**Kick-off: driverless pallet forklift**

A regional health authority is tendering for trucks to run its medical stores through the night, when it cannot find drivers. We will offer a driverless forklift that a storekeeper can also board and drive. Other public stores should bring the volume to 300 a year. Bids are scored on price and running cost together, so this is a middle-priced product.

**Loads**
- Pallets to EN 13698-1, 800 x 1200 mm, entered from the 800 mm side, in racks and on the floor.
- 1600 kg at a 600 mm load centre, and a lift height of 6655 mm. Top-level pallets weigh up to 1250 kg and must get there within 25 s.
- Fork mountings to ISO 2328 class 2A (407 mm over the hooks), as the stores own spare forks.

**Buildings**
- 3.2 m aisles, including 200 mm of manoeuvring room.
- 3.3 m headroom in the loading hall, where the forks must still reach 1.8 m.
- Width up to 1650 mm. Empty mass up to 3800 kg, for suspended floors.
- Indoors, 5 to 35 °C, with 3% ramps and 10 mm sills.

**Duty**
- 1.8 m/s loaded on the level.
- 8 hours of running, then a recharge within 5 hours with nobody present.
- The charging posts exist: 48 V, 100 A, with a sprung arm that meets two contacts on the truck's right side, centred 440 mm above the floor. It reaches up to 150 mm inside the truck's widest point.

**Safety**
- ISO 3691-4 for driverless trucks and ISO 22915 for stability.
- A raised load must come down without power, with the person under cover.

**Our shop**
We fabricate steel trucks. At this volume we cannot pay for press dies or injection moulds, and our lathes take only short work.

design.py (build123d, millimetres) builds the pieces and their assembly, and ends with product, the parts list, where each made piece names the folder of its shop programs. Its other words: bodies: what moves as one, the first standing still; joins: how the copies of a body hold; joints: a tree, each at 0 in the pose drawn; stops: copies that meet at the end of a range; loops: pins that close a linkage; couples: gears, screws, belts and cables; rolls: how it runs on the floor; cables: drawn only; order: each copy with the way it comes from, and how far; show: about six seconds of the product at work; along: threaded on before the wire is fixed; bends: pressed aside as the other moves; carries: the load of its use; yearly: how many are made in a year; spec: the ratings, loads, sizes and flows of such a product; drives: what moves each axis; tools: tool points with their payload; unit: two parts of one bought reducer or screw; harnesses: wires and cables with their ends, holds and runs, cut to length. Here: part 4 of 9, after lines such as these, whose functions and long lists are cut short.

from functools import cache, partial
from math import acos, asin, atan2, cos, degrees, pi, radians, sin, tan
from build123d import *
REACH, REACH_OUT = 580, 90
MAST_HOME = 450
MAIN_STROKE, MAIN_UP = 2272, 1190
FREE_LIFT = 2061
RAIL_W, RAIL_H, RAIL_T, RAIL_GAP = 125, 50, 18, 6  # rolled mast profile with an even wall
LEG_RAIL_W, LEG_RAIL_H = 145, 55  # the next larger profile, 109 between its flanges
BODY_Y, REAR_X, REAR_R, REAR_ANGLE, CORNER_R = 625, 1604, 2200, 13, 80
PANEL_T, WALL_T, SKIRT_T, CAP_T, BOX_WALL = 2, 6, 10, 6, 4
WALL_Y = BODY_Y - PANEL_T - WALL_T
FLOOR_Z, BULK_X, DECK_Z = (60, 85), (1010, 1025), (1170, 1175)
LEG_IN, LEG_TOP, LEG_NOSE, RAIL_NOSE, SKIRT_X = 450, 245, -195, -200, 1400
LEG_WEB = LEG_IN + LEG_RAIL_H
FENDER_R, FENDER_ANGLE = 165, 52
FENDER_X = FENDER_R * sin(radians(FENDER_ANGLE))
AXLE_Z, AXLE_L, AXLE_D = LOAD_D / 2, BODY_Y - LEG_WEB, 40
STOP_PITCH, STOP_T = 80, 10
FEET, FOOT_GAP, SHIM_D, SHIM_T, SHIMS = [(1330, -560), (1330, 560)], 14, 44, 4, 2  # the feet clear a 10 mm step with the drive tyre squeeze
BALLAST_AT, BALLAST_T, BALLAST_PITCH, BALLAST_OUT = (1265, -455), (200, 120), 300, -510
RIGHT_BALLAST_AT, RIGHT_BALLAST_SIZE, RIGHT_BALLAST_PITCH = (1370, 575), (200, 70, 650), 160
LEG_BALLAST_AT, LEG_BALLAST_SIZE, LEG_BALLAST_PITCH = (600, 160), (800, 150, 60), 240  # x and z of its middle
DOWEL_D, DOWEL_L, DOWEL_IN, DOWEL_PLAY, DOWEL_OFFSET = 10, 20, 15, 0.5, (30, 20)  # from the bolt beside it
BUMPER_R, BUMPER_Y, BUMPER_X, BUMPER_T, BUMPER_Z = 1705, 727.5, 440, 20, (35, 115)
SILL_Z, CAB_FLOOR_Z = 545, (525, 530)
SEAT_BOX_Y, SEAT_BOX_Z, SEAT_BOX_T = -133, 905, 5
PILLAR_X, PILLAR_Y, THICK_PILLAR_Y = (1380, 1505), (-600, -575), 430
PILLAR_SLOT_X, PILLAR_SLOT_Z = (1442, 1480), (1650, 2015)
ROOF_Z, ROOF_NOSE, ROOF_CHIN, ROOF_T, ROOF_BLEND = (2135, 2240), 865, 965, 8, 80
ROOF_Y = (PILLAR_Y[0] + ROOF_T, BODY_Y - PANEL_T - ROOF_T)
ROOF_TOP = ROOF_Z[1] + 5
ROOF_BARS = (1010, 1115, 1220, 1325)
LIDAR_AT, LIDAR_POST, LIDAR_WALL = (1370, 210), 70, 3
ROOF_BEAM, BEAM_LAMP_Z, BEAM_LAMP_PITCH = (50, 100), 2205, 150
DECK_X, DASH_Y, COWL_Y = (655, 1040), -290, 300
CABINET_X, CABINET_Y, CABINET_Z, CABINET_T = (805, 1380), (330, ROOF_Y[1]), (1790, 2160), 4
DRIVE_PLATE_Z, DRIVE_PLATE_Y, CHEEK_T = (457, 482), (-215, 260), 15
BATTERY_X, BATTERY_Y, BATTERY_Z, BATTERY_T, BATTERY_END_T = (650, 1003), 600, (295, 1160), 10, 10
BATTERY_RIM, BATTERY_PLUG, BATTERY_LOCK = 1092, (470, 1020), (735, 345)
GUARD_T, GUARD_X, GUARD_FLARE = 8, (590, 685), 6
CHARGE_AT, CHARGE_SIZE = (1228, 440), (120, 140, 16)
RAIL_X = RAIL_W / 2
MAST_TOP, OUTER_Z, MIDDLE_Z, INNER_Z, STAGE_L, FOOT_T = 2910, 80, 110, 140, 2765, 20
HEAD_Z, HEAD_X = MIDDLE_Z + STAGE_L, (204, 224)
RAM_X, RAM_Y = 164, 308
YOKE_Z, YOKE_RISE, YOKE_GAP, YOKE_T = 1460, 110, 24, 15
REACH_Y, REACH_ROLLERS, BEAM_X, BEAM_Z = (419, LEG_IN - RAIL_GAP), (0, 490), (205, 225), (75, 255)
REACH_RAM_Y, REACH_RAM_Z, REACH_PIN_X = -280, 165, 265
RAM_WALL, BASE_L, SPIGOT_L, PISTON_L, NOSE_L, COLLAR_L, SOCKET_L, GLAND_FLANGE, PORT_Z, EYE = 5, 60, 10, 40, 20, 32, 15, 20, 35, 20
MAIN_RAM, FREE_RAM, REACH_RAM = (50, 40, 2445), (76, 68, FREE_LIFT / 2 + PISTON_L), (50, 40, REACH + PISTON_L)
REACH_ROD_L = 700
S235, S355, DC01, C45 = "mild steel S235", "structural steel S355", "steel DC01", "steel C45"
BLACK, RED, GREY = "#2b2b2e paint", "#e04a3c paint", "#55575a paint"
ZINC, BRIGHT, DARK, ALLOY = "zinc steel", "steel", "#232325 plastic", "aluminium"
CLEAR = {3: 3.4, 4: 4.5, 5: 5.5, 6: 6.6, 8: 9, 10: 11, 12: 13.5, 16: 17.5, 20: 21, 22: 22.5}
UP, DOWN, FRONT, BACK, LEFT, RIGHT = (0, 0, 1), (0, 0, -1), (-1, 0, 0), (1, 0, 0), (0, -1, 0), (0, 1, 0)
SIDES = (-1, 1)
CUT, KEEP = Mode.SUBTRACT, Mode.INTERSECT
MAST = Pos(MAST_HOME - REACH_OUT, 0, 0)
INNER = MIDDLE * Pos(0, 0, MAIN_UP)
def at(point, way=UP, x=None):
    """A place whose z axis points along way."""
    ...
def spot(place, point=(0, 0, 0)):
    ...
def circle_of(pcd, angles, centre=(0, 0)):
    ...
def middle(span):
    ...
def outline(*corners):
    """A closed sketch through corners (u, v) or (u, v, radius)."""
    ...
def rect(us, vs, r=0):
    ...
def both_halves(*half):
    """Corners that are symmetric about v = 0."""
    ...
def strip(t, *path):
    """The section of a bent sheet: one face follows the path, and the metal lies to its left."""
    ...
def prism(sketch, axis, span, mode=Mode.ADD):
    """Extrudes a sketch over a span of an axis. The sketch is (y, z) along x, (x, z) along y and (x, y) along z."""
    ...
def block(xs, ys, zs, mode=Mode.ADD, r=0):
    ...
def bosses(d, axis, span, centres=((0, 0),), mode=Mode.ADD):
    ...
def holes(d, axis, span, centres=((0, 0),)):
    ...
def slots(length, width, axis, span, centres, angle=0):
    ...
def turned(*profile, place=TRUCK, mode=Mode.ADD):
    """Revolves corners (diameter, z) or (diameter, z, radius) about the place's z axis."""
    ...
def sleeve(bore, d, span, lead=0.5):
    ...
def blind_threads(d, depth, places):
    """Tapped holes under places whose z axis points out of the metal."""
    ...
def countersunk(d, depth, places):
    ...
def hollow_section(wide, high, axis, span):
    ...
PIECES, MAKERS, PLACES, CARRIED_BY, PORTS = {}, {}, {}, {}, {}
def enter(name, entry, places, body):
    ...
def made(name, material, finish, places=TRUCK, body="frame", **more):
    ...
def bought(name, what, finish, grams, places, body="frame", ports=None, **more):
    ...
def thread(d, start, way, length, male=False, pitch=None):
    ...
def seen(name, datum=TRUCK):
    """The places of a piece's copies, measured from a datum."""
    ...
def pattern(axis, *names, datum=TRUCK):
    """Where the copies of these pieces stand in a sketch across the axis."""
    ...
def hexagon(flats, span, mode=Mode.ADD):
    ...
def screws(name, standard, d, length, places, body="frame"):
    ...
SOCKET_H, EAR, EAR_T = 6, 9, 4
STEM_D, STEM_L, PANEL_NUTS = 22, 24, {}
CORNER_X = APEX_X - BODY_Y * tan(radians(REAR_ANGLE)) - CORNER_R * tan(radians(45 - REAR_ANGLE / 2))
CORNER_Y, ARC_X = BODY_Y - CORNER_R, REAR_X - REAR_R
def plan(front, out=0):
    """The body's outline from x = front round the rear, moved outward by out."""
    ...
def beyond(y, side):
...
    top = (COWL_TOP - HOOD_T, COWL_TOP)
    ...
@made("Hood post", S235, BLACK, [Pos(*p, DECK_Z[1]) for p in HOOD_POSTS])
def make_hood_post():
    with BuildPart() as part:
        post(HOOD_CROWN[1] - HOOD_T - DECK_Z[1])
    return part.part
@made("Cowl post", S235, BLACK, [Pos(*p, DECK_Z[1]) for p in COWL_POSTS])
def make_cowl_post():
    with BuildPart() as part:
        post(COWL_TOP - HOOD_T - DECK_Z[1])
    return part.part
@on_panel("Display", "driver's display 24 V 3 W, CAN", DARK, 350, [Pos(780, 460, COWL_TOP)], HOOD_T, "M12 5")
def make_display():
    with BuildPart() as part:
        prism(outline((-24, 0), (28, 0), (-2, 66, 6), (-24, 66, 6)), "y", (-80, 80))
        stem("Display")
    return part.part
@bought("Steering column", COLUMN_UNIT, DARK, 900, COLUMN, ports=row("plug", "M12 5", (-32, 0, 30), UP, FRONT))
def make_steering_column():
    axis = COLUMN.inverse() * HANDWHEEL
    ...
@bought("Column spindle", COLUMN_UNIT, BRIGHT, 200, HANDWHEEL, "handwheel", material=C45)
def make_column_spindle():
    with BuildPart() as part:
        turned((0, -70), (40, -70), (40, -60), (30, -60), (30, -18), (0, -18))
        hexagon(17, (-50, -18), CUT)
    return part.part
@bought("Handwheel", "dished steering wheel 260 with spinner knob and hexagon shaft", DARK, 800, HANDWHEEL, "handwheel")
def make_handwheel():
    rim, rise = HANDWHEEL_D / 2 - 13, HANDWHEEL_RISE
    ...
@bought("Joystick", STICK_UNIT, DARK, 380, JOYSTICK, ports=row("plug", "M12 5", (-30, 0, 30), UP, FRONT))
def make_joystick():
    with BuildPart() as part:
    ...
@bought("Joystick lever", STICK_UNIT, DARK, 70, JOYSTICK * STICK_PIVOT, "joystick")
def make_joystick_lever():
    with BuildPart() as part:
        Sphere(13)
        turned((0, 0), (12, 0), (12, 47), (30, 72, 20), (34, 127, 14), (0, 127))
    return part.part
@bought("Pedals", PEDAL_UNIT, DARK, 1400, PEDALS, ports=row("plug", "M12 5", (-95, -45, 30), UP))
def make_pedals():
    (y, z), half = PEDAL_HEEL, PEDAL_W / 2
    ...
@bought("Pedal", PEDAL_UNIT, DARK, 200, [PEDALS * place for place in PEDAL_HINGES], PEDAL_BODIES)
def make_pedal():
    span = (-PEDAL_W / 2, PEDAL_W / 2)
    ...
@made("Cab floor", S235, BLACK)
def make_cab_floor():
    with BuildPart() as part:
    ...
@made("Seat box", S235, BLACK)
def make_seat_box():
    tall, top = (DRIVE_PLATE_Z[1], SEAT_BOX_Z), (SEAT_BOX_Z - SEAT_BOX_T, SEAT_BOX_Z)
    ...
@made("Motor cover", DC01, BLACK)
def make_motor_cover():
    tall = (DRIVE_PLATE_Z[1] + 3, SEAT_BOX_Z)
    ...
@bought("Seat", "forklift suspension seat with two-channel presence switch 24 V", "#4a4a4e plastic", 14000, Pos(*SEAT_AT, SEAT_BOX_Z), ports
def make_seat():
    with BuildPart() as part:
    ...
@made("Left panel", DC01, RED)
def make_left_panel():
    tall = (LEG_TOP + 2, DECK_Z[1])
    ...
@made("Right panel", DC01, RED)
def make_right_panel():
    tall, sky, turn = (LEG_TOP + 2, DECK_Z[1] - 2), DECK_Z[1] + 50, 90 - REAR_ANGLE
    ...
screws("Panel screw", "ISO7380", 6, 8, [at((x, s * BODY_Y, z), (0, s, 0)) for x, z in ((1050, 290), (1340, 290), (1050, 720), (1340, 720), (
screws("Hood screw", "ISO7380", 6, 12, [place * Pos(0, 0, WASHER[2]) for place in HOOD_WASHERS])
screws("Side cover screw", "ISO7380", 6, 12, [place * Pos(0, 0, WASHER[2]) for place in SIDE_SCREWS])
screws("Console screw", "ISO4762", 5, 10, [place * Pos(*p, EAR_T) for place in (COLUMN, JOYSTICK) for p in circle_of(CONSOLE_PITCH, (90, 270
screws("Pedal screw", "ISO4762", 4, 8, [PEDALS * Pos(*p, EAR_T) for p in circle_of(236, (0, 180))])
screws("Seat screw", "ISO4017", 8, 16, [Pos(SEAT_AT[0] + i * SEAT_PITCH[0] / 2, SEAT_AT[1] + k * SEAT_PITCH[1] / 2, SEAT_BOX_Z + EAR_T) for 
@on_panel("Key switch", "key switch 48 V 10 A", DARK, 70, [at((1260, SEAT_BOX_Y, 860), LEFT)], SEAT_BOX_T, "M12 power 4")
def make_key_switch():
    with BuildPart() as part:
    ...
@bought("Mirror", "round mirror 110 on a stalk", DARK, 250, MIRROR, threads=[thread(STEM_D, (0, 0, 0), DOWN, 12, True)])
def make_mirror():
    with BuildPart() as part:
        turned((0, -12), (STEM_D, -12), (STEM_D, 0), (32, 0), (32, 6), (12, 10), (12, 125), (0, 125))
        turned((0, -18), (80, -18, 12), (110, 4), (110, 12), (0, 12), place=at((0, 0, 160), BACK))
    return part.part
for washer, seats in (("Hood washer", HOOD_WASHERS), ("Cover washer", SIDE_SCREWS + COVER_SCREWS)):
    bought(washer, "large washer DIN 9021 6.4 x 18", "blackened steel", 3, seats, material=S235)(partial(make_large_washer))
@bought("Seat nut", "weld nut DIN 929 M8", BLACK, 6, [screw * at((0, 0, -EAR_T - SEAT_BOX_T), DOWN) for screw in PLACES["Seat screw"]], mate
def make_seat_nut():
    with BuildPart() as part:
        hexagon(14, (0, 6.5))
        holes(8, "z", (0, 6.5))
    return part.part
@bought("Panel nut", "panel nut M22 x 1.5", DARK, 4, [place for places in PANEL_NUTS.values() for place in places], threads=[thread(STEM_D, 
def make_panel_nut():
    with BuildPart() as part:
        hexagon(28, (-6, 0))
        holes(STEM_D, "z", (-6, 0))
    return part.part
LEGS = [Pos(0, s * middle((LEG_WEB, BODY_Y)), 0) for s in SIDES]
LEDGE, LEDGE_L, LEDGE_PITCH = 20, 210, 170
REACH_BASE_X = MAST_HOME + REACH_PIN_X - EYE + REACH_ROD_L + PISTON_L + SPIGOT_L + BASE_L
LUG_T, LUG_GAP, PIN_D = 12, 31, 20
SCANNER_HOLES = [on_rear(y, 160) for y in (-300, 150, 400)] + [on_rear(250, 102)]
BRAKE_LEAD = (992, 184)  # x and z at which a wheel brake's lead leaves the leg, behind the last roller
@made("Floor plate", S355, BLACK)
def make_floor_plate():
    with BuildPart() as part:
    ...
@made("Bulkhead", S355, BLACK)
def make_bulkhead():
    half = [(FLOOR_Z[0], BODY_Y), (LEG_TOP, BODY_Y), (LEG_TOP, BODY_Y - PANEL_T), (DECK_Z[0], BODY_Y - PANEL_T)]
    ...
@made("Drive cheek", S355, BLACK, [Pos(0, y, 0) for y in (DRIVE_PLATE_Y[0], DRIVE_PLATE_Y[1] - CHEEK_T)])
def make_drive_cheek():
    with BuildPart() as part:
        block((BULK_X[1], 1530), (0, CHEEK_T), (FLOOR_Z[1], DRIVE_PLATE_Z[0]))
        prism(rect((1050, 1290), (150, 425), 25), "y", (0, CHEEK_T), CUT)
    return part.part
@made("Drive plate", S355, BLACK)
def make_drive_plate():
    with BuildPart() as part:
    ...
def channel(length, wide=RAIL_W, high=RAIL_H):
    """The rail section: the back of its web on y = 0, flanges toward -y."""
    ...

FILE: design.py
@made("Leg rail", S355, BLACK, [at((RAIL_NOSE, s * LEG_WEB, AXLE_Z), BACK, (0, 0, -s)) for s in SIDES])
def make_leg_rail():
    with BuildPart() as part:
        channel(BULK_X[0] - RAIL_NOSE, LEG_RAIL_W, LEG_RAIL_H)
        holes(20, "y", (-RAIL_T, 0), [(0, -RAIL_NOSE)])
        holes(CLEAR[16], "y", (-RAIL_T, 0), [(s * (BRAKE_LEAD[1] - AXLE_Z), BRAKE_LEAD[0] - RAIL_NOSE) for s in SIDES])
        countersunk(8, RAIL_T, seen("Wheel brake screw", PLACES["Leg rail"][0])[:2])
        blind_threads(8, 18, [at((s * STOP_PITCH / 2, -RAIL_T / 2, 0), DOWN) for s in SIDES])
    return part.part


@made("Leg side", S355, BLACK, [Pos(0, y, 0) for y in (-BODY_Y - SKIRT_T, BODY_Y)])
def make_leg_side():
    span = (0, SKIRT_T)
    with BuildPart() as part:
        bosses(2 * FENDER_R, "y", span, [(0, AXLE_Z)])
        block((-FENDER_R, FENDER_R), span, (-FENDER_R, LEG_TOP - 20), CUT)
        prism(outline((LEG_NOSE, LEG_TOP, 12), (LEG_NOSE, 105, 12), (-140, 100, 30), (-70, 45, 60), (90, 45, 60), (200, 85, 150), (BUMPER_X - 90, 85, 60), (BUMPER_X - 20, FLOOR_Z[0], 60),
                      (SKIRT_X, FLOOR_Z[0]), (SKIRT_X, LEG_TOP)), "y", span)
        holes(CLEAR[20], "y", span, [(0, AXLE_Z)])
        holes(CLEAR[12], "y", span, pattern("y", "Leg ballast bolt, thread lock"))
        holes(DOWEL_D + DOWEL_PLAY, "y", span, pattern("y", "Ballast pin")[2:])
    return part.part


@made("Leg cap", S235, BLACK, [Pos(middle((FENDER_X, BULK_X[0])), 0, 0) * Rot(0, 0, a) for a in (180, 0)])
def make_leg_cap():
    half = (BULK_X[0] - FENDER_X) / 2
    with BuildPart() as part:
        prism(strip(CAP_T, (BODY_Y, LEG_TOP), (LEG_IN + 8, LEG_TOP, 14), (LEG_IN + 8, AXLE_Z + LEG_RAIL_W / 2)), "x", (-half, half))
    return part.part


@made("Fender", S235, BLACK, [leg * Pos(0, 0, AXLE_Z) for leg in LEGS])
def make_fender():
    with BuildPart() as part:
        section = Rot(0, -FENDER_ANGLE, 0) * (Plane.YZ * rect((-AXLE_L / 2, AXLE_L / 2), (FENDER_R - CAP_T, FENDER_R)))
        revolve(section, Axis.Y, 2 * FENDER_ANGLE)
    return part.part


@made("Fender cheek", S235, BLACK, [Pos(0, y, AXLE_Z) for y in (-LEG_WEB, LEG_WEB - CAP_T)])
def make_fender_cheek():
    span = (0, CAP_T)
    with BuildPart() as part:
        bosses(2 * FENDER_R, "y", span)
        block((LEG_NOSE + 10, 0), span, (0, LEG_TOP - AXLE_Z))
        block((LEG_NOSE, FENDER_X), span, (LEG_RAIL_W / 2, 2 * FENDER_R), KEEP)
    return part.part


@made("Leg nose", S235, BLACK, LEGS)
def make_leg_nose():
    with BuildPart() as part:
        prism(strip(CAP_T, (-FENDER_X, LEG_TOP), (LEG_NOSE, LEG_TOP, 14), (LEG_NOSE, 110)), "y", (-AXLE_L / 2, AXLE_L / 2))
    return part.part


@made("Skirt", S235, BLACK)
def make_skirt():
    window = (SCANNER_Z[0], SCANNER_Z[1] + 1)
    with BuildPart() as part:
        prism(strip(SKIRT_T, *plan(SKIRT_X, SKIRT_T)), "z", (FLOOR_Z[0], LEG_TOP))
        with Locations(*SCANNER_HOLES):
            Cylinder(12, 3 * SKIRT_T, mode=CUT)
        block((REAR_X - SKIRT_T, 2 * REAR_X), (-40, 40), window, CUT)
        for s in SIDES:
            prism(outline(*[(CORNER_X + x, s * (CORNER_Y + y)) for x, y in ((-6, 2 * CORNER_R), (-6, 0), (0, 0), *circle_of(4 * CORNER_R, [SCANNER_TURN - 27]))]), "z", window, CUT)
        tie_holes("Skirt")
    return part.part


BEARER_Y, BEARER_T, BATTERY_ROLLER_D, BATTERY_ROLLER_X, BATTERY_TRAVEL = 570, 20, 47, (705, 975), 360
BATTERY_ROLLER = "sealed track roller bearing 47 x 24 with M20 stud"
BATTERY_ROLLERS = [at((x, s * (BEARER_Y + BEARER_T / 2), LEG_TOP + BATTERY_ROLLER_D / 2), (0, s, 0)) for x in BATTERY_ROLLER_X for s in SIDES]
BATTERY_ROLLER_BODIES = [f"battery roller {k + 1}" for k in range(4)]


@made("Battery bearer", S235, BLACK, [Pos(0, s * BEARER_Y, 0) for s in SIDES])
def make_battery_bearer():  # unlocked and with the mast reached out, the battery rolls forward on the legs until a hoist can lift it
    span = (-BEARER_T / 2, BEARER_T / 2)
    with BuildPart() as part:
        block((BATTERY_ROLLER_X[0] - 25, BATTERY_ROLLER_X[1] + 25), span, (LEG_TOP + 5, BATTERY_Z[0]))
        holes(20, "y", span, pattern("y", "Battery roller")[::2])
    return part.part


@bought("Battery roller stud", BATTERY_ROLLER, BRIGHT, 200, BATTERY_ROLLERS, material="bearing steel 100Cr6", threads=[thread(20, (0, 0, 0), DOWN, BEARER_T, True)])
def make_battery_roller_stud():
    with BuildPart() as part:
        turned((0, -BEARER_T), (20, -BEARER_T), (20, 0), (36, 0), (36, 4), (28, 4), (28, 22), (36, 22), (36, 26), (0, 26))
        hexagon(10, (20, 26), CUT)
    return part.part


@bought("Battery roller", BATTERY_ROLLER, BRIGHT, 190, BATTERY_ROLLERS, BATTERY_ROLLER_BODIES, material="bearing steel 100Cr6")
def make_battery_roller():
    with BuildPart() as part:
        turned((36.5, 1), (BATTERY_ROLLER_D, 1, 1), (BATTERY_ROLLER_D, 25, 1), (36.5, 25), (36.5, 21.95), (28.1, 21.95), (28.1, 4.05), (36.5, 4.05))
    return part.part


@made("Battery stop", S235, BLACK, [Pos(BATTERY_ROLLER_X[0] - BATTERY_TRAVEL - 20, s * (BEARER_Y + 26), LEG_TOP) for s in SIDES])
def make_battery_stop():
    with BuildPart() as part:
        block((-20, 0), (-12.5, 12.5), (0, 12))
    return part.part


def battery_guard(side):
    """It stands 7 clear of the battery, and its flared nose leads the battery in."""
    (nose, knee), y = GUARD_X, side * (BODY_Y - GUARD_T / 2) - GUARD_T / 2
    flare = side * knee * tan(radians(GUARD_FLARE))
    prism(strip(GUARD_T, (0, y + flare), (knee, y, 2 * GUARD_T + side * GUARD_T / 2), (BULK_X[0], y)), "z", (LEG_TOP, 378))
    prism(outline((0, LEG_TOP), (BULK_X[0], LEG_TOP), (BULK_X[0], 318), (855, 318, 80), (770, 378, 60), (0, 378)), "y", (0, 2 * side * BODY_Y), KEEP)
    wing = Pos(knee, y, 0) * Rot(0, 0, -side * GUARD_FLARE)
    extrude(wing * (Plane.XZ * outline((nose - knee, LEG_TOP), (knee, LEG_TOP), (knee, 378), (nose - knee, 378, 20))), BODY_Y, both=True, mode=KEEP)
    holes(16, "y", (0, side * BODY_Y), [BATTERY_LOCK])


@made("Battery guard", S235, BLACK)
def make_battery_guard():
    with BuildPart() as part:
        battery_guard(-1)
    return part.part


@made("Right battery guard", S235, BLACK)
def make_right_battery_guard():
    with BuildPart() as part:
        battery_guard(1)
    return part.part


@made("Left wall", S235, BLACK)
def make_left_wall():
    span = (-WALL_Y - WALL_T, -WALL_Y)
    with BuildPart() as part:
        block((BULK_X[1], CORNER_X - 4), span, (FLOOR_Z[1], DECK_Z[0]))
        holes(6, "y", span, pattern("y", "Panel screw")[:-4:2] + pattern("y", "Side cover screw")[:2])
    return part.part


@made("Right wall", S235, BLACK)
def make_right_wall():
    span = (WALL_Y, WALL_Y + WALL_T)
    with BuildPart() as part:
        prism(outline((BULK_X[1], FLOOR_Z[1]), (PILLAR_X[0], FLOOR_Z[1]), (PILLAR_X[0], 1230), (1290, 1290, 120), (DECK_X[1], 1290), (DECK_X[1], DECK_Z[0]), (BULK_X[1], DECK_Z[0])), "y", span)
        slots(90, 10, "y", span, [(x, z) for x in (1115, 1220) for z in (1200, 1225)])
        holes(6, "y", span, pattern("y", "Panel screw")[:-4:2] + pattern("y", "Charging collector screw"))
        holes(40, "y", span, [CHARGE_AT])
        holes(4, "y", span, pattern("y", "Steering controller screw"))
    return part.part


@made("Slim pillar", S355, BLACK)
def make_slim_pillar():
    with BuildPart() as part:
        block(PILLAR_X, PILLAR_Y, (FLOOR_Z[1], ROOF_Z[1]))
        prism(rect(PILLAR_SLOT_X, PILLAR_SLOT_Z, 14), "y", PILLAR_Y, CUT)
        blind_threads(8, 16, PLACES["Grab knob"])
        blind_threads(5, 10, [place * Pos(0, 0, -EAR_T) for place in PLACES["Stop box screw"]])
    return part.part


@bought("Grab knob", "mushroom knob 60 with M8 stud", DARK, 80, at((PILLAR_X[1], middle(PILLAR_Y), 1110), BACK), threads=[thread(8, (0, 0, 0), DOWN, 12, True)])
def make_grab_knob():
    with BuildPart() as part:
        turned((0, -12), (8, -12), (8, 0), (22, 0), (22, 26), (60, 34, 8), (60, 62, 18), (0, 62))
    return part.part


@made("Thick pillar", S355, BLACK)
def make_thick_pillar():
    tall = (FLOOR_Z[1], ROOF_Z[1])
    with BuildPart() as part:
        prism(strip(WALL_T, *plan(PILLAR_X[0], -PANEL_T)), "z", tall)
        prism(beyond(THICK_PILLAR_Y, -1), "z", tall, CUT)
        prism(outline((CORNER_X, CORNER_Y), *circle_of(4 * CORNER_R, (45, 86), (CORNER_X, CORNER_Y))), "z", PILLAR_SLOT_Z, CUT)
        with Locations(PILLAR_STOP):
            Cylinder(CLEAR[STEM_D] / 2, 3 * WALL_T, mode=CUT)
    return part.part


@made("Pillar web", S355, BLACK)
def make_pillar_web():
    span = (PILLAR_X[0], PILLAR_X[0] + CABINET_T)
    with BuildPart() as part:
        block(span, (THICK_PILLAR_Y, WALL_Y), (SEAT_BOX_Z + 5, ROOF_Z[1]))
        holes(GROMMET_HOLE, "x", span, [c[1:] for c in CONDUITS])
        tie_holes("Pillar web")
    return part.part


@made("Deck", S235, BLACK)
def make_deck():
    side = BODY_Y - PANEL_T
    with BuildPart() as part:
        prism(outline((DECK_X[0], -side, 80), (PILLAR_X[0], -side), (PILLAR_X[0], DASH_Y, 50), (DECK_X[1], DASH_Y, 50), (DECK_X[1], side), (DECK_X[0], side, 40)), "z", DECK_Z)
        holes(5, "z", DECK_Z, pattern("z", "Console screw", "Vehicle controller screw"))
        slots(110, 40, "z", DECK_Z, [(800, 215), (800, 385)], 90)
        holes(40, "z", DECK_Z, [(965, 560), (1060, -500), spot(CONSOLE_STOP)[:2]])
        tie_holes("Deck")
    return part.part


SHROUD_X, SHROUD_Y, SHROUD_Z = (1085, 1345), DASH_Y - 15, (760, DECK_Z[0])
KNEE_ROOM = outline((SHROUD_Y + 5, 1090), (-520, 1090, 190), (-560, 755), (SHROUD_Y + 5, 755))


@made("Column shroud", DC01, BLACK)
def make_column_shroud():
    with BuildPart() as part:
        prism(strip(PANEL_T, (SHROUD_X[1], -WALL_Y), (SHROUD_X[1], SHROUD_Y, 4), (SHROUD_X[0], SHROUD_Y)), "z", SHROUD_Z)
        prism(KNEE_ROOM, "x", SHROUD_X, CUT)
    return part.part


@made("Shroud cheek", DC01, BLACK)
def make_shroud_cheek():
    with BuildPart() as part:
        block((SHROUD_X[0], SHROUD_X[0] + PANEL_T), (-WALL_Y, SHROUD_Y - PANEL_T), SHROUD_Z)
        prism(KNEE_ROOM, "x", SHROUD_X, CUT)
    return part.part


@made("Ledge", S235, BLACK, [at((BULK_X[1] + LEDGE / 2, 130, SEAT_BOX_Z - SEAT_BOX_T), UP, RIGHT), Pos(1265, WALL_Y - LEDGE / 2, SEAT_BOX_Z - SEAT_BOX_T)])
def make_ledge():
    with BuildPart() as part:
        block((-LEDGE_L / 2, LEDGE_L / 2), (-LEDGE / 2, LEDGE / 2), (-LEDGE, 0))
        holes(8, "z", (-LEDGE, 0), circle_of(LEDGE_PITCH, (0, 180)))
    return part.part


@made("Floor bearer", S235, BLACK, Pos(BALLAST_AT[0], -165, CAB_FLOOR_Z[0]))
def make_floor_bearer():
    with BuildPart() as part:
        block((-220, 220), (-LEDGE / 2, LEDGE / 2), (DRIVE_PLATE_Z[1] - CAB_FLOOR_Z[0], 0))
        blind_threads(8, 16, [Pos(*p, 0) for p in circle_of(BALLAST_PITCH, (0, 180))])
    return part.part


def roof_side(*tail):
    prism(outline((ROOF_NOSE, ROOF_Z[1], 4), (ROOF_CHIN, ROOF_Z[0], 30), *tail, (PILLAR_X[0], ROOF_Z[1])), "y", (0, ROOF_T))


@made("Roof side", S355, BLACK, Pos(0, PILLAR_Y[0], 0))
def make_roof_side():  # sweeps down into the slim pillar
    x, foot = PILLAR_X[0] - 10, ROOF_Z[0] - ROOF_BLEND - 10
    with BuildPart() as part:
        roof_side((x, ROOF_Z[0], ROOF_BLEND), (x, foot), (PILLAR_X[0], foot))
    return part.part


@made("Right roof side", S355, BLACK, Pos(0, ROOF_Y[1], 0))
def make_right_roof_side():
    with BuildPart() as part:
        roof_side((PILLAR_X[0], ROOF_Z[0]))
        holes(CLEAR[STEM_D], "y", (0, ROOF_T), pattern("y", "Indicator"))
    return part.part


@made("Roof front", S355, BLACK, Pos(ROOF_NOSE + 14, 0, ROOF_Z[1] - 10) * Rot(0, degrees(atan2(ROOF_Z[1] - ROOF_Z[0], ROOF_CHIN - ROOF_NOSE)), 0))
def make_roof_front():
    with BuildPart() as part:
        block((0, 90), ROOF_Y, (0, ROOF_T))
    return part.part


@made("Roof bar", S355, BLACK, [Pos(x, 0, 0) for x in ROOF_BARS])
def make_roof_bar():
    with BuildPart() as part:
        block((-6, 6), ROOF_Y, (CABINET_Z[1], ROOF_Z[1]))
        blind_threads(6, 14, [at((0, y, CABINET_Z[1]), DOWN) for _, y in pattern("z", "Cabinet screw")[:2]])
        tie_holes("Roof bar")
    return part.part


@made("Roof beam", S355, BLACK, Pos(PILLAR_X[1] - ROOF_BEAM[0] / 2, 0, ROOF_Z[1] - ROOF_BEAM[1] / 2))
def make_roof_beam():
    with BuildPart() as part:
        hollow_section(*ROOF_BEAM, "y", (PILLAR_Y[1], -PILLAR_Y[1]))
        holes(CLEAR[STEM_D], "x", (-ROOF_BEAM[0], ROOF_BEAM[0]), pattern("x", "Obstacle camera", "Rear indicator", "Blue spot", datum=PLACES["Roof beam"][0]))
    return part.part


@made("Roof plate", S235, BLACK)
def make_roof_plate():
    span, rear, side = (ROOF_Z[1], ROOF_TOP), PILLAR_X[1], BODY_Y - PANEL_T
    with BuildPart() as part:
        prism(outline(*plan(PILLAR_X[0], -PANEL_T)), "z", span)
        block((0, 2 * REAR_X), (THICK_PILLAR_Y - 5, BODY_Y), span, KEEP)
        prism(outline((955, PILLAR_Y[0]), (rear, PILLAR_Y[0]), (rear, CORNER_Y), (PILLAR_X[0] + 10, side), (ROOF_BARS[-1], side),
                      (ROOF_BARS[-1], -380, 20), (955, -380, 10)), "z", span)
        holes(CLEAR[STEM_D], "z", span, pattern("z", "Mirror"))
        holes(40, "z", span, [LIDAR_AT, RADIO_HOLE])
        holes(4, "z", span, pattern("z", "Radio screw"))
        tie_holes("Roof plate")
    return part.part


@made("Reach lug", S355, BLACK, [Pos(REACH_BASE_X - EYE, REACH_RAM_Y + y, REACH_RAM_Z) for y in (-LUG_GAP - LUG_T, LUG_GAP)])
def make_reach_lug():
    foot = FLOOR_Z[1] - REACH_RAM_Z
    with BuildPart() as part:
        prism(outline((-55, foot), (55, foot), (25, 28, 20), (-25, 28, 20)), "y", (0, LUG_T))
        holes(PIN_D + 0.3, "y", (0, LUG_T))
    return part.part


# Ballast balances the reached-out load, as the lithium battery is light. Three slabs lie under the cab floor on the left; a bar beside the pump
# and one in the right leg keep the centre of mass near the middle of the three wheels' triangle
BALLAST_FRONT, BALLAST_IN = BULK_X[1] + 5, REACH_RAM_Y - 55
BALLAST_CORNERS = [(BALLAST_FRONT, BALLAST_IN, 10), (BALLAST_FRONT, BALLAST_OUT, 10), (1535, BALLAST_OUT, 10)]
RIGHT_BALLAST, LEG_BALLAST = Pos(*RIGHT_BALLAST_AT, FLOOR_Z[1]), at((LEG_BALLAST_AT[0], BODY_Y, LEG_BALLAST_AT[1]), LEFT)


@made("Ballast", S235, BLACK, Pos(0, 0, FLOOR_Z[1]))
def make_ballast():
    with BuildPart() as part:
        prism(outline(*BALLAST_CORNERS, (1570, BALLAST_IN, 10)), "z", (0, BALLAST_T[0]))
        blind_threads(16, 30, [at((*p, 0), DOWN) for p in pattern("z", "Ballast bolt")])
    return part.part


@made("Upper ballast", S235, BLACK, [Pos(0, 0, CAB_FLOOR_Z[0] - k * BALLAST_T[1]) for k in (2, 1)])
def make_upper_ballast():
    cheek = DRIVE_PLATE_Y[0] - 5
    with BuildPart() as part:
        prism(outline(*BALLAST_CORNERS, (1570, BALLAST_IN), (1585, cheek, 10), (1220, cheek, 10), (1220, BALLAST_IN, 20)), "z", (0, BALLAST_T[1]))
        blind_threads(8, 16, [Pos(*p, BALLAST_T[1]) for p in pattern("z", "Cab floor screw")[:2]])
    return part.part


def bar_bolts(pitch, z=0):
    return [at((s * pitch / 2, 0, z), DOWN) for s in SIDES]


def bar_pins(pitch):
    return [at((s * (pitch / 2 - DOWEL_OFFSET[0]), -s * DOWEL_OFFSET[1], 0), DOWN) for s in SIDES]


def ballast_bar(size, pitch):
    """A sawn bar that seats on z = 0, where two pins locate it and two bolts hold it."""
    long, wide, high = size
    block((-long / 2, long / 2), (-wide / 2, wide / 2), (0, high))
    blind_threads(12, 24, bar_bolts(pitch))
    for place in bar_pins(pitch):
        turned((0, 0), (DOWEL_D, 0), (DOWEL_D, -DOWEL_IN), (0, -DOWEL_IN - DOWEL_D / 2 / tan(radians(59))), place=place, mode=CUT)


@made("Right ballast", S235, BLACK, RIGHT_BALLAST)
def make_right_ballast():  # stands between the pump and the right wall; the thread in its top takes a lifting eye
    with BuildPart() as part:
        ballast_bar(RIGHT_BALLAST_SIZE, RIGHT_BALLAST_PITCH)
        blind_threads(12, 24, [Pos(0, 0, RIGHT_BALLAST_SIZE[2])])
    return part.part


@made("Leg ballast", S235, BLACK, LEG_BALLAST)
def make_leg_ballast():  # is jacked up into the leg once the wheel brake's lead is tied; the bumper cover hides its bolts
    with BuildPart() as part:
        ballast_bar(LEG_BALLAST_SIZE, LEG_BALLAST_PITCH)
    return part.part


@bought("Ballast pin", f"spring pin ISO 8752 {DOWEL_D} x {DOWEL_L}", "blackened steel", 8,
        [seat * place for seat, pitch in ((RIGHT_BALLAST, RIGHT_BALLAST_PITCH), (LEG_BALLAST, LEG_BALLAST_PITCH)) for place in bar_pins(pitch)], material="spring steel")
def make_ballast_pin():
    with BuildPart() as part:
        sleeve(6, DOWEL_D, (-DOWEL_IN, DOWEL_L - DOWEL_IN), 0.6)
    return part.part


FOOT_TOP = FLOOR_Z[0] - SHIMS * SHIM_T
FOOT_L = FOOT_TOP - FOOT_GAP
FOOT_SEAT = FOOT_L - 16


@made("Foot", S235, ZINC, [at((*p, FOOT_TOP), DOWN) for p in FEET])
def make_foot():  # an anti-tip stop, which meets the floor only after a load wheel has lifted
    with BuildPart() as part:
        turned((CLEAR[12], 0), (50, 0), (50, FOOT_L - 4), (42, FOOT_L), (20, FOOT_L), (20, FOOT_SEAT), (CLEAR[12], FOOT_SEAT))
    return part.part


@bought("Foot shim", f"washer ISO 7094 {CLEAR[12]} x {SHIM_D} x {SHIM_T}", ZINC, 43, [at((*p, FLOOR_Z[0] - k * SHIM_T), DOWN) for k in range(SHIMS) for p in FEET], material=S235)
def make_foot_shim():  # one is taken out for each 4 mm that the drive tyre wears
    with BuildPart() as part:
        sleeve(CLEAR[12], SHIM_D, (0, SHIM_T), 0.3)
    return part.part


@made("Track stop", S355, BLACK, PLACES["Leg rail"])
def make_track_stop():
    span = (-STOP_T, 0)
    with BuildPart() as part:
        block((-LEG_RAIL_W / 2, LEG_RAIL_W / 2), (-LEG_RAIL_H, -0.5), span, r=3)
        holes(CLEAR[8], "z", span, [(s * STOP_PITCH / 2, -RAIL_T / 2) for s in SIDES])
        holes(8, "z", span, [(0, -middle((RAIL_T, LEG_RAIL_H)))])
    return part.part


@bought("Reach buffer", "rubber buffer 30 x 20 with bonded steel M8 stud", "black rubber", 35,
        [rail * at((0, -middle((RAIL_T, LEG_RAIL_H)), z), way) for z, way in ((0, UP), (BULK_X[0] - RAIL_NOSE, DOWN)) for rail in PLACES["Leg rail"]],
        material="rubber NBR", flexible=True, threads=[thread(8, (0, 0, 0), DOWN, 10, True)])
def make_reach_buffer():  # the rollers meet them 4 before each end of the stroke and squeeze them by a fifth
    with BuildPart() as part:
        turned((0, -10), (8, -10), (8, 0), (30, 0), (28, 20), (0, 20))
    return part.part


@made("Hose tray", S235, BLACK)
def make_hose_tray():  # the loops that cross the reach stroke glide on it
    (left, right), low = (-200, 405), FLOOR_Z[0]
    with BuildPart() as part:
        prism(strip(4, (left, low + 35), (left, low, 8), (right, low, 8), (right, low + 35)), "x", (MAST_HOME + BEAM_X[1] + 45, BULK_X[0]))
    return part.part


screws("Ballast bolt", "ISO4017", 16, 50, [at((*p, FLOOR_Z[0]), DOWN) for p in circle_of(BALLAST_PITCH, (0, 180), BALLAST_AT)])
screws("Right ballast bolt", "ISO4017", 12, 45, [RIGHT_BALLAST * place for place in bar_bolts(RIGHT_BALLAST_PITCH, FLOOR_Z[0] - FLOOR_Z[1])])
screws("Leg ballast bolt, thread lock", "ISO4017", 12, 30, [LEG_BALLAST * place for place in bar_bolts(LEG_BALLAST_PITCH, -SKIRT_T)])
screws("Foot screw", "ISO4762", 12, 45, [foot * Pos(0, 0, FOOT_SEAT) for foot in PLACES["Foot"]])
screws("Track stop screw", "ISO7380", 8, 25, [rail * at((s * STOP_PITCH / 2, -RAIL_T / 2, -STOP_T), DOWN) for s in SIDES for rail in PLACES["Leg rail"]])
screws("Cab floor screw", "ISO7380", 8, 16, [Pos(*p, CAB_FLOOR_Z[1]) for y in (-400, -165) for p in circle_of(BALLAST_PITCH, (0, 180), (BALLAST_AT[0], y))])
screws("Seat box screw", "ISO7380", 8, 16, [ledge * Pos(*p, SEAT_BOX_T) for ledge in PLACES["Ledge"] for p in circle_of(LEDGE_PITCH, (0, 180))])


# ======== Cylinders: a welded base and collar on a honed tube, a screwed gland, and a piston bolted to a chromed rod
def tube_end(ram):
    return BASE_L + SPIGOT_L + ram[2] + NOSE_L


def piston_top(ram, to_go):
    """Where the rod starts, with so much of the stroke still to go."""
    return tube_end(ram) - NOSE_L - to_go


MAIN_RAMS = [MAST * Pos(RAM_X, s * RAM_Y, OUTER_Z) for s in SIDES]
FREE_BARREL = INNER * Pos(RAIL_X, 0, INNER_Z)
REACH_BARREL = at((REACH_BASE_X, REACH_RAM_Y, REACH_RAM_Z), FRONT, UP)
GLANDS = [ram * Pos(0, 0, tube_end(MAIN_RAM)) for ram in MAIN_RAMS] + [REACH_BARREL * Pos(0, 0, tube_end(REACH_RAM))]
PISTONS = [ram * Pos(0, 0, piston_top(MAIN_RAM, MAIN_STROKE - MAIN_UP)) for ram in MAIN_RAMS] + [REACH_BARREL * Pos(0, 0, piston_top(REACH_RAM, REACH - REACH_OUT))]
FREE_GLAND, FREE_PISTON = FREE_BARREL * Pos(0, 0, tube_end(FREE_RAM)), FREE_BARREL * Pos(0, 0, piston_top(FREE_RAM, 0))
BARREL_BODIES, ROD_BODIES = ["reach", "reach", "frame"], ["middle", "middle", "reach"]
MAIN_ROD_L = HEAD_Z - OUTER_Z - piston_top(MAIN_RAM, MAIN_STROKE)
PLUNGER_L = YOKE_Z + 25 - INNER_Z - piston_top(FREE_RAM, FREE_LIFT / 2)
GLAND_PITCH, GLAND_THREAD, GLAND_SEAL_Z, CORD, GROOVE_DEEP = 2, (10, 24), (24, 28), 3, 2.5
BOLT_SEAT, ROD_SOCKET, LEAD_IN, ROD_LEAD = 22, 8, 7, (0.4, 2)
# Housings: rod seal ISO 5597, wiper ISO 6195 A, piston seal ISO 7425, guide strips ISO 10766. The strips keep iron off the bore and the chrome.
LIP_SEAL, ROD_SEAL_Z, PISTON_SEAL, PISTON_SEAL_Z = 4, (35.5, 41.8), 5.5, (-19.2, -15)
WIPER_Z, WIPER_MOUTH, WIPER_H = (45, 50), 5.5, 8
STRIP_T, RUNNING_GAP, ROD_STRIP_Z, PISTON_STRIP_Z, PLUNGER_STRIP_Z = 1.5, 0.25, (12, 21.7), (-35, -25.3), (-37, -31.4)
BOLT_SEAL, BOLT_SEAL_H, BYPASS_D, BYPASS_Z = 18, 2.4, 5.5, -25.5
OIL_WAY, WELD_PORT_D, SPANNER_HOLE, SPOT_D, SPOT_DEEP = 8, 10, 5, 22, 2.5
REACH_PORT_Z, VENT_Z = (45, piston_top(REACH_RAM, 0) - 6), piston_top(MAIN_RAM, 0) - 4
BLEED_Z, FREE_BLEED_Z = piston_top(MAIN_RAM, MAIN_STROKE) - PISTON_L - 4, piston_top(FREE_RAM, 0) - 6  # at the top of the oil, with the forks lowered


def gland_thread(ram, male):
    start, end = GLAND_THREAD
    return [thread(ram[0] + 6, (0, 0, start), UP, end - start, male, GLAND_PITCH)]


def gland_seal(ram):
    """The floor of the O-ring's groove, and the collar's bore round it."""
    return ram[0] + 3, ram[0] + 3 + 2 * GROOVE_DEEP


def port_face(ram, z, x=None):
    return at((ram[0] / 2 + RAM_WALL - SPOT_DEEP, 0, z), BACK, x)


def ram_base(ram, port_z):
    d, spigot, top = ram[0] + 2 * RAM_WALL, ram[0] - 0.3, BASE_L + SPIGOT_L
    turned((0, 0), (d - 2, 0), (d, 1), (d, BASE_L), (spigot, BASE_L), (spigot, top - 1), (spigot - 2, top), (0, top))
    holes(SPOT_D, "x", (d / 2 - SPOT_DEEP, d), [(0, port_z)])  # M14 x 1.5 port with its sealing face, ISO 9974-1
    blind_threads(14, 12, [port_face(ram, port_z)])
    turned((0, top), (OIL_WAY, top), (OIL_WAY, port_z - 8), (0, port_z - 10.4), place=Pos(d / 2 - SPOT_DEEP - 17, 0, 0), mode=CUT)


def ram_tube(ram):
    bore, d, end = ram[0], ram[0] + 2 * RAM_WALL, tube_end(ram)
    turned((bore, BASE_L), (d, BASE_L), (d, end), (bore + 1, end), (bore, end - 0.5), place=Rot(0, 0, 180))


def ram_collar(ram):
    """Under its thread, a cone of 18 degrees leads the seals into the tube."""
    bore, socket, d, (start, end), seat = ram[0], ram[0] + 2 * RAM_WALL + 0.3, ram[0] + 18, GLAND_THREAD, gland_seal(ram)[1]
    turned((socket, 0), (socket, 1 - SOCKET_L), (socket + 2, -SOCKET_L), (d - 2, -SOCKET_L), (d, 1 - SOCKET_L), (d, COLLAR_L), (seat + 1.4, COLLAR_L), (seat, COLLAR_L - 2), (seat, end),
           (bore + 6, end), (bore + 6, start), (bore + 7, start), (bore + 7, LEAD_IN), (bore + 4, LEAD_IN), (bore + 4, LEAD_IN - 0.5), (bore + 0.4, 1), (bore + 0.4, 0))


def groove(d, floor, span):
    return [(d, span[0]), (floor, span[0]), (floor, span[1]), (d, span[1])]


def ram_gland(ram):
    """The piston lands on the solid nose, which passes its thrust straight to the thread. The O-ring lies beyond the thread, so oil surrounds the nose."""
    bore, rod, top, (start, end) = ram[0], ram[1] + 2 * RUNNING_GAP, COLLAR_L + GLAND_FLANGE, GLAND_THREAD
    nose, (floor, seat), housing, mouth = bore - 0.2, gland_seal(ram), ram[1] + 2 * LIP_SEAL, ram[1] + WIPER_MOUTH
    inside = [*groove(rod, ram[1] + 2 * STRIP_T, ROD_STRIP_Z), *groove(rod, housing, ROD_SEAL_Z), *groove(rod, housing, WIPER_Z)[:3], (mouth, WIPER_Z[1]), (mouth, top)]
    turned((rod, -NOSE_L), (bore - 2, -NOSE_L), (nose, 2 - NOSE_L), (nose, start - 2.5), (floor, start - 1.5), (bore + 6, start), (bore + 6, end), *groove(seat - 0.1, floor, GLAND_SEAL_Z)[1:],
           (seat - 0.1, COLLAR_L), (bore + 18, COLLAR_L), (bore + 18, top - 1), (bore + 16, top), *inside[::-1])
    for centre in circle_of(bore + 8, (90, 270)):
        turned((0, 0), (SPANNER_HOLE, 0), (SPANNER_HOLE, -6), (0, -6 - SPANNER_HOLE / 2 / tan(radians(59))), place=Pos(*centre, top), mode=CUT)

def ram_piston(ram, sealed):
    """Its socket centres it on the ground rod."""
    d, floor, neck, socket = ram[0] - 2 * RUNNING_GAP, ram[0] - 2 * STRIP_T, ram[0] - 3, ram[1] + 0.04
    crown = (neck, 0), (socket + 1, 0), (socket, -0.5), (socket, -ROD_SOCKET)
    if sealed:
        top = [*groove(d, floor, PISTON_STRIP_Z), *groove(d, ram[0] - 2 * PISTON_SEAL, PISTON_SEAL_Z), (d, -8), (neck, -6), *crown,
               (BOLT_SEAL + 2 * CORD, -ROD_SOCKET), (BOLT_SEAL + 2 * CORD, -ROD_SOCKET - BOLT_SEAL_H), (CLEAR[16], -ROD_SOCKET - BOLT_SEAL_H)]
    else:
        top = [*groove(d, floor, PLUNGER_STRIP_Z), (d, BYPASS_Z - 3.5), (neck, BYPASS_Z - 3.5), *crown, (CLEAR[16], -ROD_SOCKET)]
    recess = (26, 1.5 - PISTON_L), (ram[0] - 12, 1.5 - PISTON_L), (ram[0] - 12, -PISTON_L)  # lets the oil under a piston that rests on the base
    turned((CLEAR[16], -BOLT_SEAT), (26, -BOLT_SEAT), *recess, (d - 2, -PISTON_L), (d, 1 - PISTON_L), *top)


def ram_rod(ram, length):
    # Too long for the lathe: the ends are ground square with a short lead-in, and the gland goes on over a fitting cone
    d, (deep, long) = ram[1], ROD_LEAD
    turned((0, -ROD_SOCKET), (d - 2 * deep, -ROD_SOCKET), (d, long - ROD_SOCKET), (d, length - long), (d - 2 * deep, length), (0, length), place=Rot(0, 0, 45))
    blind_threads(16, 30, [at((0, 0, -ROD_SOCKET), DOWN)])


@made("Ram base", S355, BLACK, MAIN_RAMS, "reach")
def make_ram_base():
    with BuildPart() as part:
        ram_base(MAIN_RAM, PORT_Z)
        blind_threads(12, 19, [at((0, 0, 0), DOWN)])
    return part.part


@made("Free ram base", S355, BLACK, FREE_BARREL, "inner")
def make_free_ram_base():
    with BuildPart() as part:
        ram_base(FREE_RAM, PORT_Z)
        blind_threads(12, 19, [at((0, 0, 0), DOWN)])
    return part.part


@made("Reach ram base", S355, BLACK, REACH_BARREL)
def make_reach_ram_base():
    with BuildPart() as part:
        ram_base(REACH_RAM, REACH_PORT_Z[0])
        holes(PIN_D + 0.3, "y", (-LUG_GAP, LUG_GAP), [(0, EYE)])
        holes(KEEPER_D, "x", (-LUG_GAP, LUG_GAP), [(0, EYE)])
    return part.part


@made("Ram tube", S355, BLACK, MAIN_RAMS, "reach")
def make_ram_tube():
    with BuildPart() as part:
        ram_tube(MAIN_RAM)
        holes(5, "x", (0, MAIN_RAM[0]), [(0, VENT_Z)])
        holes(6, "y", (0, MAIN_RAM[0]), [(0, BLEED_Z)])
    return part.part


@made("Free ram tube", S355, BLACK, FREE_BARREL, "inner")
def make_free_ram_tube():
    with BuildPart() as part:
        ram_tube(FREE_RAM)
        holes(6, "y", (0, FREE_RAM[0]), [(0, FREE_BLEED_Z)])
    return part.part


@made("Reach ram tube", S355, BLACK, REACH_BARREL)
def make_reach_ram_tube():
    with BuildPart() as part:
        ram_tube(REACH_RAM)
        holes(WELD_PORT_D, "x", (0, REACH_RAM[0]), [(0, REACH_PORT_Z[1])])
    return part.part


@made("Ram collar", S355, BLACK, GLANDS, BARREL_BODIES, threads=gland_thread(MAIN_RAM, False))
def make_ram_collar():
    with BuildPart() as part:
        ram_collar(MAIN_RAM)
    return part.part


@made("Free ram collar", S355, BLACK, FREE_GLAND, "inner", threads=gland_thread(FREE_RAM, False))
def make_free_ram_collar():
    with BuildPart() as part:
        ram_collar(FREE_RAM)
    return part.part


@made("Ram gland", "cast iron", BRIGHT, GLANDS, BARREL_BODIES, threads=gland_thread(MAIN_RAM, True))
def make_ram_gland():
    with BuildPart() as part:
        ram_gland(MAIN_RAM)
    return part.part


@made("Free ram gland", "cast iron", BRIGHT, FREE_GLAND, "inner", threads=gland_thread(FREE_RAM, True))
def make_free_ram_gland():
    with BuildPart() as part:
        ram_gland(FREE_RAM)
    return part.part


@made("Piston", "cast iron", BRIGHT, PISTONS, ROD_BODIES)
def make_piston():
    with BuildPart() as part:
        ram_piston(MAIN_RAM, True)
    return part.part


@made("Plunger guide", "cast iron", BRIGHT, FREE_PISTON, "plunger")
def make_plunger_guide():
    with BuildPart() as part:
        ram_piston(FREE_RAM, False)
        for axis in "xy":  # the oil round the plunger passes through these
            holes(BYPASS_D, axis, (-FREE_RAM[0], FREE_RAM[0]), [(0, BYPASS_Z)])
    return part.part


@made("Ram rod", C45, "chrome", PISTONS[:2], "middle")
def make_ram_rod():
    with BuildPart() as part:
        ram_rod(MAIN_RAM, MAIN_ROD_L)
        blind_threads(16, 28, [Pos(0, 0, MAIN_ROD_L)])
    return part.part


@made("Plunger", C45, "chrome", FREE_PISTON, "plunger")
def make_plunger():
    with BuildPart() as part:
        ram_rod(FREE_RAM, PLUNGER_L)
    return part.part


@made("Reach rod", C45, "chrome", PISTONS[2], "reach")
def make_reach_rod():
    with BuildPart() as part:
        ram_rod(REACH_RAM, REACH_ROD_L)
        holes(PIN_D + 0.3, "y", (-LUG_GAP, LUG_GAP), [(0, REACH_ROD_L - EYE)])
        holes(KEEPER_D, "x", (-LUG_GAP, LUG_GAP), [(0, REACH_ROD_L - EYE)])
    return part.part


def make_seal(bore):
    with BuildPart() as part:
        Torus((bore + CORD) / 2, CORD / 2)
    return part.part


def seals(name, bore, places, body):
    enter(name, {"bought": f"ORING {bore:g}x{CORD}", "material": "rubber NBR"}, places, body)(partial(make_seal, bore))


def make_rod_seal(rod):
    """A U-cup whose lips face the oil, drawn as spread before fitting."""
    (low, high), d = ROD_SEAL_Z, rod + 2 * LIP_SEAL
    with BuildPart() as part:
        turned((rod + 0.2, high), (rod + 0.2, low + 3), (rod - 0.6, low + 0.3), (rod + 2.4, low + 0.3), (rod + LIP_SEAL, low + 3), (d - 2.4, low + 0.3), (d + 0.6, low + 0.3), (d, low + 3), (d, high))
    return part.part


def make_wiper(rod):
    """Its foot snaps into the groove, and its lip stands out through the gland's mouth."""
    (low, high), d, neck = WIPER_Z, rod + 2 * LIP_SEAL, rod + WIPER_MOUTH - 0.2
    with BuildPart() as part:
        turned((rod + 2, low), (d + 0.4, low), (d + 0.4, high), (neck, high), (neck, high + 1.5), (rod + 0.8, low + WIPER_H), (rod - 0.6, low + WIPER_H), (rod + 2, high - 1))
    return part.part


def make_strip(bore, span):
    with BuildPart() as part:
        bosses(bore + 2 * STRIP_T - 0.06, "z", (span[0] + 0.1, span[1] - 0.1))
        holes(bore, "z", span)
        block((-bore, 0), (-1, 1), span, CUT)
    return part.part


def guide_strips(name, bore, span, places, body):
    bought(name, f"PTFE-bronze guide strip {span[1] - span[0]:.1f} x {STRIP_T}, cut for {bore:.0f}", "#6b5236 plastic", 8, places, body, material="PTFE", flexible=True)(partial(make_strip, bore, span))


@bought("Piston seal", "double-acting polyurethane piston seal 50 x 39 x 4.2, 400 bar", "#2f6fb0 rubber", 4, PISTONS, ROD_BODIES, material="TPU")
def make_piston_seal():
    d, floor, half = MAIN_RAM[0], MAIN_RAM[0] - 2 * PISTON_SEAL, (PISTON_SEAL_Z[1] - PISTON_SEAL_Z[0]) / 2 - 0.1
    with BuildPart() as part:
        turned(*both_halves((floor - 0.6, 0.6), (floor + 3, half), (d - 2, half), (d + 0.6, 0.6)), place=Pos(0, 0, middle(PISTON_SEAL_Z)))
    return part.part


for stem_name, rod, glands, barrels in (("Rod", MAIN_RAM[1], GLANDS, BARREL_BODIES), ("Plunger", FREE_RAM[1], [FREE_GLAND], "inner")):
    size = f"{rod} x {rod + 2 * LIP_SEAL}"
    bought(stem_name + " seal", f"polyurethane U-cup rod seal {size} x 6, 400 bar", "#2f6fb0 rubber", rod / 10, glands, barrels, material="TPU")(partial(make_rod_seal, rod))
    bought(stem_name + " wiper", f"polyurethane wiper {size} x 5", "#2f6fb0 rubber", rod / 10, glands, barrels, material="TPU")(partial(make_wiper, rod))
    guide_strips(stem_name + " strip", rod + 0.06, ROD_STRIP_Z, glands, barrels)
guide_strips("Piston strip", MAIN_RAM[0] - 2 * STRIP_T, PISTON_STRIP_Z, PISTONS, ROD_BODIES)
guide_strips("Guide strip", FREE_RAM[0] - 2 * STRIP_T, PLUNGER_STRIP_Z, [FREE_PISTON], "plunger")
seals("Bolt seal", BOLT_SEAL, [p * Pos(0, 0, -ROD_SOCKET - BOLT_SEAL_H / 2) for p in PISTONS], ROD_BODIES)
seals("Gland seal", gland_seal(MAIN_RAM)[0], [p * Pos(0, 0, middle(GLAND_SEAL_Z)) for p in GLANDS], BARREL_BODIES)
seals("Free gland seal", gland_seal(FREE_RAM)[0], [FREE_GLAND * Pos(0, 0, middle(GLAND_SEAL_Z))], "inner")
ELBOW_L = 50
